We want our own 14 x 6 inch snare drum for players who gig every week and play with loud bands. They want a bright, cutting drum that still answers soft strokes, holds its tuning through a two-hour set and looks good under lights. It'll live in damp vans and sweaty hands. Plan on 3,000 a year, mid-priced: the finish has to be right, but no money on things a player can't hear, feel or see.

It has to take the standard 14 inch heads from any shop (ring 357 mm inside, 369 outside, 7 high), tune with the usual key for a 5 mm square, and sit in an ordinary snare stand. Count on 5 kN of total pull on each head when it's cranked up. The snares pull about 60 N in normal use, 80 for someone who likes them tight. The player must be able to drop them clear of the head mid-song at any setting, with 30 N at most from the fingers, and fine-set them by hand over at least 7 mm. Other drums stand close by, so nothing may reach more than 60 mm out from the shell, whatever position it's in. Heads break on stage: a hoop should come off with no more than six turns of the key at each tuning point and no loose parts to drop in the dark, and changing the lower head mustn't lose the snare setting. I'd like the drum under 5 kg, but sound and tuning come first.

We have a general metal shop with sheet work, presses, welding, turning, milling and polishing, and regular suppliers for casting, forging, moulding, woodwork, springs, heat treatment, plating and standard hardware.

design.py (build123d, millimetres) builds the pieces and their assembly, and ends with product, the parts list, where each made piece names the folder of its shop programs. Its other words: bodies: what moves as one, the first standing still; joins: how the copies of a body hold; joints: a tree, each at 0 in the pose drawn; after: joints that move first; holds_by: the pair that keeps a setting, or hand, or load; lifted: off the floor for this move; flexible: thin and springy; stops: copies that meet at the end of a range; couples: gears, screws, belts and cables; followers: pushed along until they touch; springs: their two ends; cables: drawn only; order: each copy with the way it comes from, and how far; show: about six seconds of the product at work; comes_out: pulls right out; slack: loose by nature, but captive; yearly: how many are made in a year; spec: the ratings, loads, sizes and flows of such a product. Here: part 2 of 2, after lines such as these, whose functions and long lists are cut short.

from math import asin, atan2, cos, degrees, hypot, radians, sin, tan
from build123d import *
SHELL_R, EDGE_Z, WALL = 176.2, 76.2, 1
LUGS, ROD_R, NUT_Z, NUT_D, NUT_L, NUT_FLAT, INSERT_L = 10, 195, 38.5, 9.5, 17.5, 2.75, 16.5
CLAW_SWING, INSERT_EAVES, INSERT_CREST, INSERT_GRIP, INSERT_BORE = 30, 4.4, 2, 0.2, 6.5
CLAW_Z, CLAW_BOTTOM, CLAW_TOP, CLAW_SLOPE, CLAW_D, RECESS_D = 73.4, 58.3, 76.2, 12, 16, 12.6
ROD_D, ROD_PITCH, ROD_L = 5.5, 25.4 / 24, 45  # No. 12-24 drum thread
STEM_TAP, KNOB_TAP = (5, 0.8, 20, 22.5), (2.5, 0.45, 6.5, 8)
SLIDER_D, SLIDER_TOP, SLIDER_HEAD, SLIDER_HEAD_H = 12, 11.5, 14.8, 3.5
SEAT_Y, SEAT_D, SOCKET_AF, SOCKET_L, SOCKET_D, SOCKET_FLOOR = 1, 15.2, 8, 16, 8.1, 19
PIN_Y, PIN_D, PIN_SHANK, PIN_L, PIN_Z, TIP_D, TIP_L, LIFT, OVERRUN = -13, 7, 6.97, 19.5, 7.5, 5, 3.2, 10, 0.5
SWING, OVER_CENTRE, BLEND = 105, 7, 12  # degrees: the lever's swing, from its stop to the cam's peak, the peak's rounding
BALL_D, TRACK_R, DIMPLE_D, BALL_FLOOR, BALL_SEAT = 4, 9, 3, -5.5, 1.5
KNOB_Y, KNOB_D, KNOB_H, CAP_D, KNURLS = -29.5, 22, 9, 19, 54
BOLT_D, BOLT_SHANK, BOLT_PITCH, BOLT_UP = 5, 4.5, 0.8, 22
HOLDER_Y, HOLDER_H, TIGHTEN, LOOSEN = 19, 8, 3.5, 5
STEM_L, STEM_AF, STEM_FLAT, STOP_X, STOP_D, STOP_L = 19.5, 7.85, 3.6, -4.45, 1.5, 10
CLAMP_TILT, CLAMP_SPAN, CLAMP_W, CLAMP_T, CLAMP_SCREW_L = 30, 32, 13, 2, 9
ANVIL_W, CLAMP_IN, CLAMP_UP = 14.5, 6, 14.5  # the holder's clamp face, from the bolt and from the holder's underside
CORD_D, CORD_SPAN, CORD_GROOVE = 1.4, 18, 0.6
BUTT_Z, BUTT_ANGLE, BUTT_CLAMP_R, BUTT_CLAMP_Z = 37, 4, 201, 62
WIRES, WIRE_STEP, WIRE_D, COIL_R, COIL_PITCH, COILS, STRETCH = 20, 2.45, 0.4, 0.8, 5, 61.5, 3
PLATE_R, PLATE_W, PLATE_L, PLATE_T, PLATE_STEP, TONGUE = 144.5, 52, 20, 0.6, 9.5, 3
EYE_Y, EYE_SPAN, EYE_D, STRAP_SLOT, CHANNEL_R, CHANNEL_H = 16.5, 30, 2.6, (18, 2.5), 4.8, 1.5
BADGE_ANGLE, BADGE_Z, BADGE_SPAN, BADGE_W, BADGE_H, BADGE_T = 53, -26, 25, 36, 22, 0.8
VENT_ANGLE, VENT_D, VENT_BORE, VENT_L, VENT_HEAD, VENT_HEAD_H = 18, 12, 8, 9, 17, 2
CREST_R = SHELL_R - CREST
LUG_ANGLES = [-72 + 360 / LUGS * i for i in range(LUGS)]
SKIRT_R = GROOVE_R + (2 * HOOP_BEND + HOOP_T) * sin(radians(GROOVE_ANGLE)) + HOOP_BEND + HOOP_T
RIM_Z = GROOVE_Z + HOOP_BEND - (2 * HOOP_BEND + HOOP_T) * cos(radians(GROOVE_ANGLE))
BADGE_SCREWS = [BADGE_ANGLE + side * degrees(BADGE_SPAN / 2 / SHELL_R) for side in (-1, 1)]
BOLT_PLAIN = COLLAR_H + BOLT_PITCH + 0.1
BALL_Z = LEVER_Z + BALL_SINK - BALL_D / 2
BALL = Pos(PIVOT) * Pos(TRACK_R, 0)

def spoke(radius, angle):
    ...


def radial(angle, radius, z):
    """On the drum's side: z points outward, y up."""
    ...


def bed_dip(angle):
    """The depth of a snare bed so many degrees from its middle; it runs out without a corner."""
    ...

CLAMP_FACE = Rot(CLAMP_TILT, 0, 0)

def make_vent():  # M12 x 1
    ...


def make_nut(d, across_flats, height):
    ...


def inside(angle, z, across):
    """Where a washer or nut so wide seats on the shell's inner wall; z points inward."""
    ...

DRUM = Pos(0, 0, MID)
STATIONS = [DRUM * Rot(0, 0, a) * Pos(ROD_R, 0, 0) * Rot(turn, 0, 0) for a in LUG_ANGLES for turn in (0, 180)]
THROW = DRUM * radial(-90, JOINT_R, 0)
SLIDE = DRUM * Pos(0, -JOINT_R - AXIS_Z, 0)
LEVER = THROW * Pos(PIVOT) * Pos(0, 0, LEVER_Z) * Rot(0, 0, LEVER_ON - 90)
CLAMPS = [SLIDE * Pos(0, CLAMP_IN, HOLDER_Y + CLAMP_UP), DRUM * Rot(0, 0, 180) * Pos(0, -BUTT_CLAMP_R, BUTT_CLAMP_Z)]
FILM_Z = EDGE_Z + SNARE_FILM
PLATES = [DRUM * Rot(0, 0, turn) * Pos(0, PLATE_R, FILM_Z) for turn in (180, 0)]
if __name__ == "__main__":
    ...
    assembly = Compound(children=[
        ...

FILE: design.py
        DRUM * radial(VENT_ANGLE, SHELL_R, BADGE_Z) * make_vent(),  # Vent-1
        inside(VENT_ANGLE, BADGE_Z, 20.8) * make_nut(VENT_D, 18, 6),  # Vent nut-1
    ])


def copies(name, count, first=1):
    return [f"{name}-{first + i}" for i in range(count)]


def point(frame, *at):
    return [round(v, 3) for v in (frame * Pos(*at)).position]


def way(frame, *along):
    return [round(v, 4) for v in (frame * Pos(*along)).position - frame.position]

def made(name, material, finish="chrome", **more):
    return {name: {"folder": name.lower().replace(" ", "_"), "material": material, "finish": finish, **more}}


def thread(male, d, pitch, start, end):
    return {"male": male, "d": d, "pitch": pitch, "from": start, "to": end}


def put(names, side=None, travel=30):
    return {"put": names, "from": list(side), "travel": travel} if side else {"put": names}


def screw_on(first, count, angle):
    return [put(copies(name, count, first), spoke(-1, angle)) for name in ("Shell washer", "Spring washer", "Shell screw")]


def cord(body, clamp, end_plate):
    """From the clamp over the hoop's rim and the bearing edge, up through one eye of the end plate and back through the other."""
    face, drum, half = clamp * CLAMP_FACE, end_plate * Pos(0, -PLATE_R, -FILM_Z), []
    for side in (-1, 1):
        stops = [(body, point(face, side * CORD_SPAN / 2, -CLAMP_W / 2, -CORD_GROOVE / 2)), (body, point(face, side * CORD_SPAN / 2, CLAMP_W / 2, -CORD_GROOVE / 2)),
                 (body, point(face, side * CORD_SPAN / 2, CLAMP_W / 2 + 2.5, 0.6)),
                 ("frame", point(drum, -side * 12, SKIRT_R, RIM_Z + 2)), ("frame", point(drum, -side * 12.5, SKIRT_R - 3, RIM_Z + 4.3)),
                 ("frame", point(drum, -side * 14, CREST_R, FILM_Z - bed_dip(degrees(14 / CREST_R)) + CORD_D / 2)),
                 ("snares", point(end_plate, -side * EYE_SPAN / 2, PLATE_L, CORD_D / 2)), ("snares", point(end_plate, -side * EYE_SPAN / 2, EYE_Y + 0.5, 1.2)),
                 ("snares", point(end_plate, -side * (EYE_SPAN / 2 - 2), EYE_Y, CHANNEL_H + PLATE_T + CORD_D / 2))]
        half += stops[::-side]
    return strand(half)


def strand(stops, d=CORD_D):
    ends = [Vector(at) for _, at in (stops[0], *stops, stops[-1])]
    return {"d": d, "finish": "black plastic",
            "through": [[body, at, list((ends[i + 2] - ends[i]).normalized())] for i, (body, at) in enumerate(stops)]}


def tails(body, clamp, knot, end):
    """The cord's two ends, knotted together beyond the clamp."""
    face, knot, end = clamp * CLAMP_FACE, Vector(knot), Vector(end)
    tie, step = Vector(point(face, 0, -CLAMP_W / 2 - 3, 1.5)), (end - knot).normalized()
    lines = [strand([(body, point(face, side * CORD_SPAN / 2, -CLAMP_W / 2, -CORD_GROOVE / 2)), (body, list(tie)),
                     (body, point(face, -9 + 3 * side, -CLAMP_W / 2 + 2 * side, 12)), (body, point(clamp, *knot)),
                     (body, point(clamp, *(end + Vector(side * CORD_D / 2, 0, 0))))]) for side in (-1, 1)]
    return lines + [strand([(body, point(clamp, *(knot - step * 2))), (body, point(clamp, *(knot + step * 2)))], 3 * CORD_D),
                    strand([(body, list(tie + Vector(x, 0, 0))) for x in (-3, 3)], 3 * CORD_D)]


STEEL, WIRE, TURNED = "steel DC01", "cold-heading steel C10C", "brass C360"
S355, BAR, CAM_STEEL = "structural steel S355", "free-cutting steel 11SMnPb30", "alloy steel 42CrMo4"
SNARE_HEAD, BATTER_HEAD = "14 inch snare-side drum head, clear", "14 inch batter drum head, coated"
OUT, IN, ABOVE, BELOW, TURN = [0, -1, 0], [0, 1, 0], [0, 0, 1], [0, 0, -1], 360
CLAMP_THREADS = [thread(False, BOLT_D, BOLT_PITCH, point(CLAMP_FACE, x, 0, 0), point(CLAMP_FACE, x, 0, -7)) for x in (-CLAMP_SPAN / 2, CLAMP_SPAN / 2)]
RODS = range(1, 2 * LUGS + 1)  # the even ones are on the batter side, toward the floor
SLACK, UNHOOK = 4 * TURN, 4 * ROD_PITCH
product = {
    "name": "Steel snare drum 14 x 6",
    "yearly": 3000,
    "pieces": {
        **made("Shell", STEEL, "#4a4a4c nickel"),  # black nickel over bright
        **made("Snare hoop", STEEL), **made("Batter hoop", STEEL),
        **made("Lug", "zinc"), **made("Claw", S355), **made("Base", "zinc"), **made("Body", "zinc"), **made("Cam", CAM_STEEL, "steel"),
        **made("Follower pin", CAM_STEEL, "steel"), **made("Lug insert", "rubber EPDM", "black rubber"),
        **made("Holder", "zinc", threads=[thread(False, BOLT_D, BOLT_PITCH, [0, -CLAMP_IN, -CLAMP_UP - STEM_L], [0, -CLAMP_IN, STEM_TAP[2] - CLAMP_UP - STEM_L]),
                                          *CLAMP_THREADS]),
        **made("Butt", "zinc", threads=[thread(False, BOLT_D, BOLT_PITCH, [0, 0, 0], [0, 0, -9])]),
        **made("Carrier", "zinc", threads=CLAMP_THREADS),
        **made("Swivel nut", BAR, threads=[thread(False, ROD_D, ROD_PITCH, [0, -NUT_FLAT, 0], [0, NUT_D / 2, 0])]),
        **made("Tension rod", WIRE, threads=[thread(True, ROD_D, ROD_PITCH, [0, 0, -1.5 * ROD_PITCH], [0, 0, -ROD_L])]),
        **made("Clamp screw", WIRE, threads=[thread(True, BOLT_D, BOLT_PITCH, [0, 0, -1.5 * BOLT_PITCH], [0, 0, -CLAMP_SCREW_L])]),
        **made("Bolt", WIRE, "nickel", threads=[thread(True, BOLT_D, BOLT_PITCH, [0, 0, BOLT_PLAIN], [0, 0, BOLT_UP])]),
        **made("Slider", BAR), **made("Knob", TURNED), **made("Grip", TURNED),
        **made("Vent", TURNED, threads=[thread(True, VENT_D, 1, [0, 0, -1.5], [0, 0, -VENT_L])]),
        **made("Lever", S355), **made("Clamp plate", STEEL), **made("Badge", "brass C260"), **made("End plate", "brass C260", "brass"),
        **made("Snare wire", "spring steel", "tin", flexible=True),
        **made("Return spring", "spring steel", "steel"), **made("Detent spring", "spring steel", "steel"),
        **made("Gasket", "rubber EPDM", "black rubber"), **made("Pad", "rubber EPDM", "black rubber"),
        **made("Knob cap", "rubber NBR", "black rubber"), **made("Rod lock", "rubber NBR", "black rubber"),
        "Snare head": {"bought": SNARE_HEAD, "material": "PET", "finish": "clear", "flexible": True},
        "Snare head ring": {"bought": SNARE_HEAD, "material": "aluminium 5052-H32", "finish": "aluminium", "grams": 65},
        "Batter head": {"bought": BATTER_HEAD, "material": "PET", "finish": "white plastic", "flexible": True},
        "Batter head ring": {"bought": BATTER_HEAD, "material": "aluminium 5052-H32", "finish": "aluminium", "grams": 65},
        "Rod washer": {"bought": "No. 12 steel washer 5.7 x 11 x 1", "material": STEEL, "finish": "chrome"},
        "Nylon washer": {"bought": "No. 12 nylon washer 5.7 x 12 x 1", "material": "PA6", "finish": "black plastic"},
        "Shell washer": {"bought": "M4 solid domed washer 4.3 x 14 x 5, black", "material": "aluminium 6061-T6", "finish": "black paint"},
        "Spring washer": {"bought": "DIN137 M4", "finish": "blackened steel"}, "Shell screw": {"bought": "ISO4762 M4x16", "finish": "blackened steel"},
        "Case washer": {"bought": "DIN137 M3"}, "Case screw": {"bought": "ISO7045 M3x10"},
        "Badge screw": {"bought": "ISO7045 M2.5x6"}, "Badge washer": {"bought": "DIN137 M2.5"}, "Badge nut": {"bought": "ISO4032 M2.5"},
        # These four are set with thread locker.
        "Grip screw": {"bought": "ISO10642 M3x8", "finish": "steel"}, "Vent nut": {"bought": "ISO4035 M12x1"},
        "Cam screw": {"bought": "ISO10642 M3x6"}, "Knob screw": {"bought": "ISO10642 M2.5x8", "finish": "steel"},
        "Detent ball": {"bought": "BALL 4"},
        "Thrust washer": {"bought": "M5 PTFE washer 5.3 x 10 x 1", "material": "PTFE", "finish": "white plastic"},
        "Stop pin": {"bought": "spring pin ISO 8752, 1.5 x 10", "material": "spring steel", "finish": "blackened steel"},
    },
    "bodies": {
        "frame": ["Shell-1"],
        "lever": ["Lever-1", "Cam-1", "Cam screw-1", "Grip-1", "Grip screw-1"], "ball": ["Detent ball-1"],
        "slider": ["Slider-1", "Follower pin-1", "Stop pin-1"], "knob": ["Knob-1", "Bolt-1", "Knob cap-1", "Knob screw-1", "Thrust washer-1"],
        "holder": ["Holder-1", "Clamp plate-1", *copies("Clamp screw", 2)],
        "snares": [*copies("End plate", 2), *copies("Snare wire", WIRES)],
        **{f"nut {n}": [f"Swivel nut-{n}"] for n in RODS},
        **{f"claw {n}": [f"{name}-{n}" for name in ("Claw", "Rod lock", "Nylon washer", "Rod washer")] for n in RODS},
        **{f"rod {n}": [f"Tension rod-{n}"] for n in RODS},
    },
    "joins": [["Stop pin-1", "Slider-1", "press"], ["Bolt-1", "Knob-1", "press"], ["Knob cap-1", "Knob-1", "press"], ["Cam-1", "Lever-1", "press"],
              *[[f"Rod lock-{n}", f"Claw-{n}", "press"] for n in RODS],
              *[[wire, plate, "solder"] for wire in copies("Snare wire", WIRES) for plate in copies("End plate", 2)]],

    "joints": [
        {"name": "throw", "type": "hinge", "on": "frame", "moves": "lever", "at": point(LEVER, 0, 0, 0), "axis": OUT, "range": [0, SWING],
         "holds_by": ["Detent ball-1", "Lever-1"]},
        {"name": "detent", "type": "slide", "on": "frame", "moves": "ball", "at": point(THROW * BALL, 0, 0, BALL_Z), "axis": OUT, "range": [-1, 0]},
        {"name": "lift", "type": "slide", "on": "frame", "moves": "slider", "at": point(SLIDE, 0, 0, 0), "axis": [0, 0, 1], "range": [-OVERRUN, LIFT]},
        {"name": "knob", "type": "hinge", "on": "slider", "moves": "knob", "at": point(SLIDE, 0, 0, KNOB_Y), "axis": [0, 0, 1],
         "range": [-LOOSEN / BOLT_PITCH * TURN, TIGHTEN / BOLT_PITCH * TURN], "holds_by": ["Knob cap-1", "Slider-1"]},
        {"name": "tension", "type": "slide", "on": "slider", "moves": "holder", "at": point(SLIDE, 0, 0, SLIDER_TOP), "axis": [0, 0, 1],
         "range": [-TIGHTEN, LOOSEN]},
        {"name": "drop", "type": "hinge", "on": "frame", "moves": "snares", "at": point(PLATES[1], 0, PLATE_L + TONGUE, 0), "axis": [-1, 0, 0],
         "range": [0, 1.5], "slack": True},
        *[joint for n, at in zip(RODS, STATIONS) for joint in (
            {"name": f"swing {n}", "type": "hinge", "on": "frame", "moves": f"nut {n}", "at": point(at, 0, 0, NUT_Z), "axis": way(at, 0, 1, 0),
             "range": [0, CLAW_SWING], "after": {f"tune {n}": SLACK, f"unhook {n}": UNHOOK}, "holds_by": [f"Lug insert-{n}", f"Swivel nut-{n}"],
             "lifted": n % 2 == 0},
            {"name": f"tune {n}", "type": "screw", "on": f"nut {n}", "moves": f"rod {n}", "at": point(at, 0, 0, NUT_Z), "axis": way(at, 0, 0, 1),
             "pitch": ROD_PITCH, "range": [0, 13 * TURN], "comes_out": True, "lifted": n % 2 == 0},
            {"name": f"unhook {n}", "type": "slide", "on": f"nut {n}", "moves": f"claw {n}", "at": point(at, 0, 0, CLAW_Z), "axis": way(at, 0, 0, 1),
             "range": [0, UNHOOK], "after": {f"tune {n}": SLACK}, "holds_by": [f"Rod lock-{n}", f"Tension rod-{n}"], "lifted": n % 2 == 0})],
    ],
    "stops": [*[{"joint": "throw", "at": at, "between": ["Lever-1", "Body-1"]} for at in (0, SWING)],
              {"joint": "tension", "at": -TIGHTEN, "between": ["Holder-1", "Slider-1"]}, {"joint": "tension", "at": LOOSEN, "between": ["Holder-1", "Stop pin-1"]},
              *[{"joint": f"swing {n}", "at": CLAW_SWING, "between": [f"Tension rod-{n}", f"Lug-{(n + 1) // 2}"]} for n in RODS]],

    "couples": [{"follows": "tension", "drive": "knob", "ratio": -BOLT_PITCH / TURN, "between": ["Holder-1", "Bolt-1"]}],
    "followers": [{"joint": "lift", "between": ["Follower pin-1", "Cam-1"], "toward": 1},
                  {"joint": "detent", "between": ["Detent ball-1", "Lever-1"], "toward": 1}],
    "springs": [{"copy": "Return spring-1", "from": ["frame", point(SLIDE, 0, 0, SEAT_Y)], "to": ["slider", point(SLIDE, 0, 0, SLIDER_TOP - SLIDER_HEAD_H)]},
                {"copy": "Detent spring-1", "from": ["frame", point(THROW * BALL, 0, 0, BALL_FLOOR)], "to": ["ball", point(THROW * BALL, 0, 0, BALL_Z - BALL_SEAT)]}],
    "cables": [cord("holder", CLAMPS[0], PLATES[0]), cord("frame", CLAMPS[1], PLATES[1]),
               *tails("holder", CLAMPS[0], (-15, 5, 23), (-19, 7, 40)), *tails("frame", CLAMPS[1], (-20, 0, 19), (-21, 0, 24))],
    "order": [
        put(["Shell-1"]),
        put(["Vent-1"], spoke(1, VENT_ANGLE)), put(["Vent nut-1"], spoke(-1, VENT_ANGLE)), put(["Badge-1"], spoke(1, BADGE_ANGLE)),
        *[put([f"Badge {name}-{i + 1}"], spoke(side, a)) for i, a in enumerate(BADGE_SCREWS) for name, side in (("screw", 1), ("washer", -1), ("nut", -1))],
        *[step for i, a in enumerate(LUG_ANGLES) for step in (
            put(copies("Gasket", 2, 2 * i + 1), spoke(1, a)), put([f"Lug-{i + 1}"], spoke(1, a)), *screw_on(2 * i + 1, 2, a),
            *[put(copies(name, 2, 2 * i + 1), spoke(1, a + 90), 20) for name in ("Lug insert", "Swivel nut")])],
        {"group": "throw-off", "steps": [  # built up on the base, which lies on its feet
            put(["Base-1"]), put(["Detent spring-1"], OUT), put(["Detent ball-1"], OUT),
            {"group": "handle", "steps": [put(["Lever-1"]), put(["Cam-1"], OUT), put(["Cam screw-1"], OUT),
                                          put(["Grip-1"], way(LEVER, 1, 0, 0)), put(["Grip screw-1"], way(LEVER, -1, 0, 0), 12)]},
            put(["@handle"], OUT),
            {"group": "cover", "steps": [
                put(["Body-1"]), put(["Return spring-1"], ABOVE), put(["Slider-1"], ABOVE, 45), put(["Follower pin-1"], IN), put(["Bolt-1"], ABOVE, 55),
                {"group": "knob", "steps": [put(["Knob-1"]), put(["Knob cap-1"], ABOVE), put(["Thrust washer-1"], ABOVE)]},
                put(["@knob"], BELOW), put(["Knob screw-1"], BELOW), put(["Holder-1"], ABOVE), put(["Stop pin-1"], IN)]},
            put(["@cover"], OUT), put(copies("Case washer", 2), IN), put(copies("Case screw", 2), IN)]},
        put(copies("Pad", 2), OUT), put(["@throw-off"], OUT), *screw_on(2 * LUGS + 1, 2, -90),
        *[put([f"Gasket-{2 * LUGS + n}"], IN) for n in (1, 2)], put(["Butt-1"], IN),
        *screw_on(2 * LUGS + 3, 1, 90 - BUTT_ANGLE), *screw_on(2 * LUGS + 4, 1, 90 + BUTT_ANGLE),
        put(["Batter head-1", "Batter head ring-1"], BELOW), put(["Batter hoop-1"], BELOW),
        put(["Snare head-1", "Snare head ring-1"], ABOVE), put(["Snare hoop-1"], ABOVE),
        *[{"group": f"hook {n}", "steps": [put([f"Claw-{n}"]), put([f"Rod lock-{n}"], way(at, 0, 0, -1))]} for n, at in zip(RODS, STATIONS)],
        *[put([f"{name}{n}" for n in range(first, 2 * LUGS + 1, 2)], side, 50) for first, side in ((2, BELOW), (1, ABOVE))
          for name in ("@hook ", "Nylon washer-", "Rod washer-", "Tension rod-")],
        {"group": "snare set", "steps": [put(copies("End plate", 2)), put(copies("Snare wire", WIRES), BELOW)]}, put(["@snare set"], ABOVE),
        put(["Carrier-1"], IN), put(["Clamp screw-5"], IN),
        *[put(names, way(at * CLAMP_FACE, 0, 0, 1), 15) for i, at in enumerate(CLAMPS)
          for names in ([f"Clamp plate-{i + 1}"], copies("Clamp screw", 2, 2 * i + 1))],
    ],
    "spec": {"size": [409, 435, 170], "grams": 5600,
             "work": [{"drive": "throw", "by": "finger", "out": "lift", "travel": LIFT, "newtons": 60},
                      {"drive": "knob", "by": "finger", "out": "tension", "travel": 8, "newtons": 60}],
             "loads": [{"on": "Holder-1", "newtons": 80, "way": [0, 0.4, 0.9]}, {"on": "Carrier-1", "newtons": 80, "way": [0, -0.8, 0.6]},
                       {"on": "Claw-1", "newtons": 500, "way": ABOVE}]},
    "show": [{"move": {"throw": SWING, "drop": 1.5}, "seconds": 1.2}, {"move": {"throw": 0, "drop": 0}, "seconds": 1.2},
             {"move": {"knob": TURN}, "seconds": 0.8}, {"move": {"tune 1": SLACK, "unhook 1": UNHOOK}, "seconds": 1},
             {"move": {"swing 1": CLAW_SWING}, "seconds": 0.6}, {"move": {"swing 1": 0}, "seconds": 0.5}, {"move": {"tune 1": 0, "unhook 1": 0, "knob": 0}, "seconds": 1}],
}
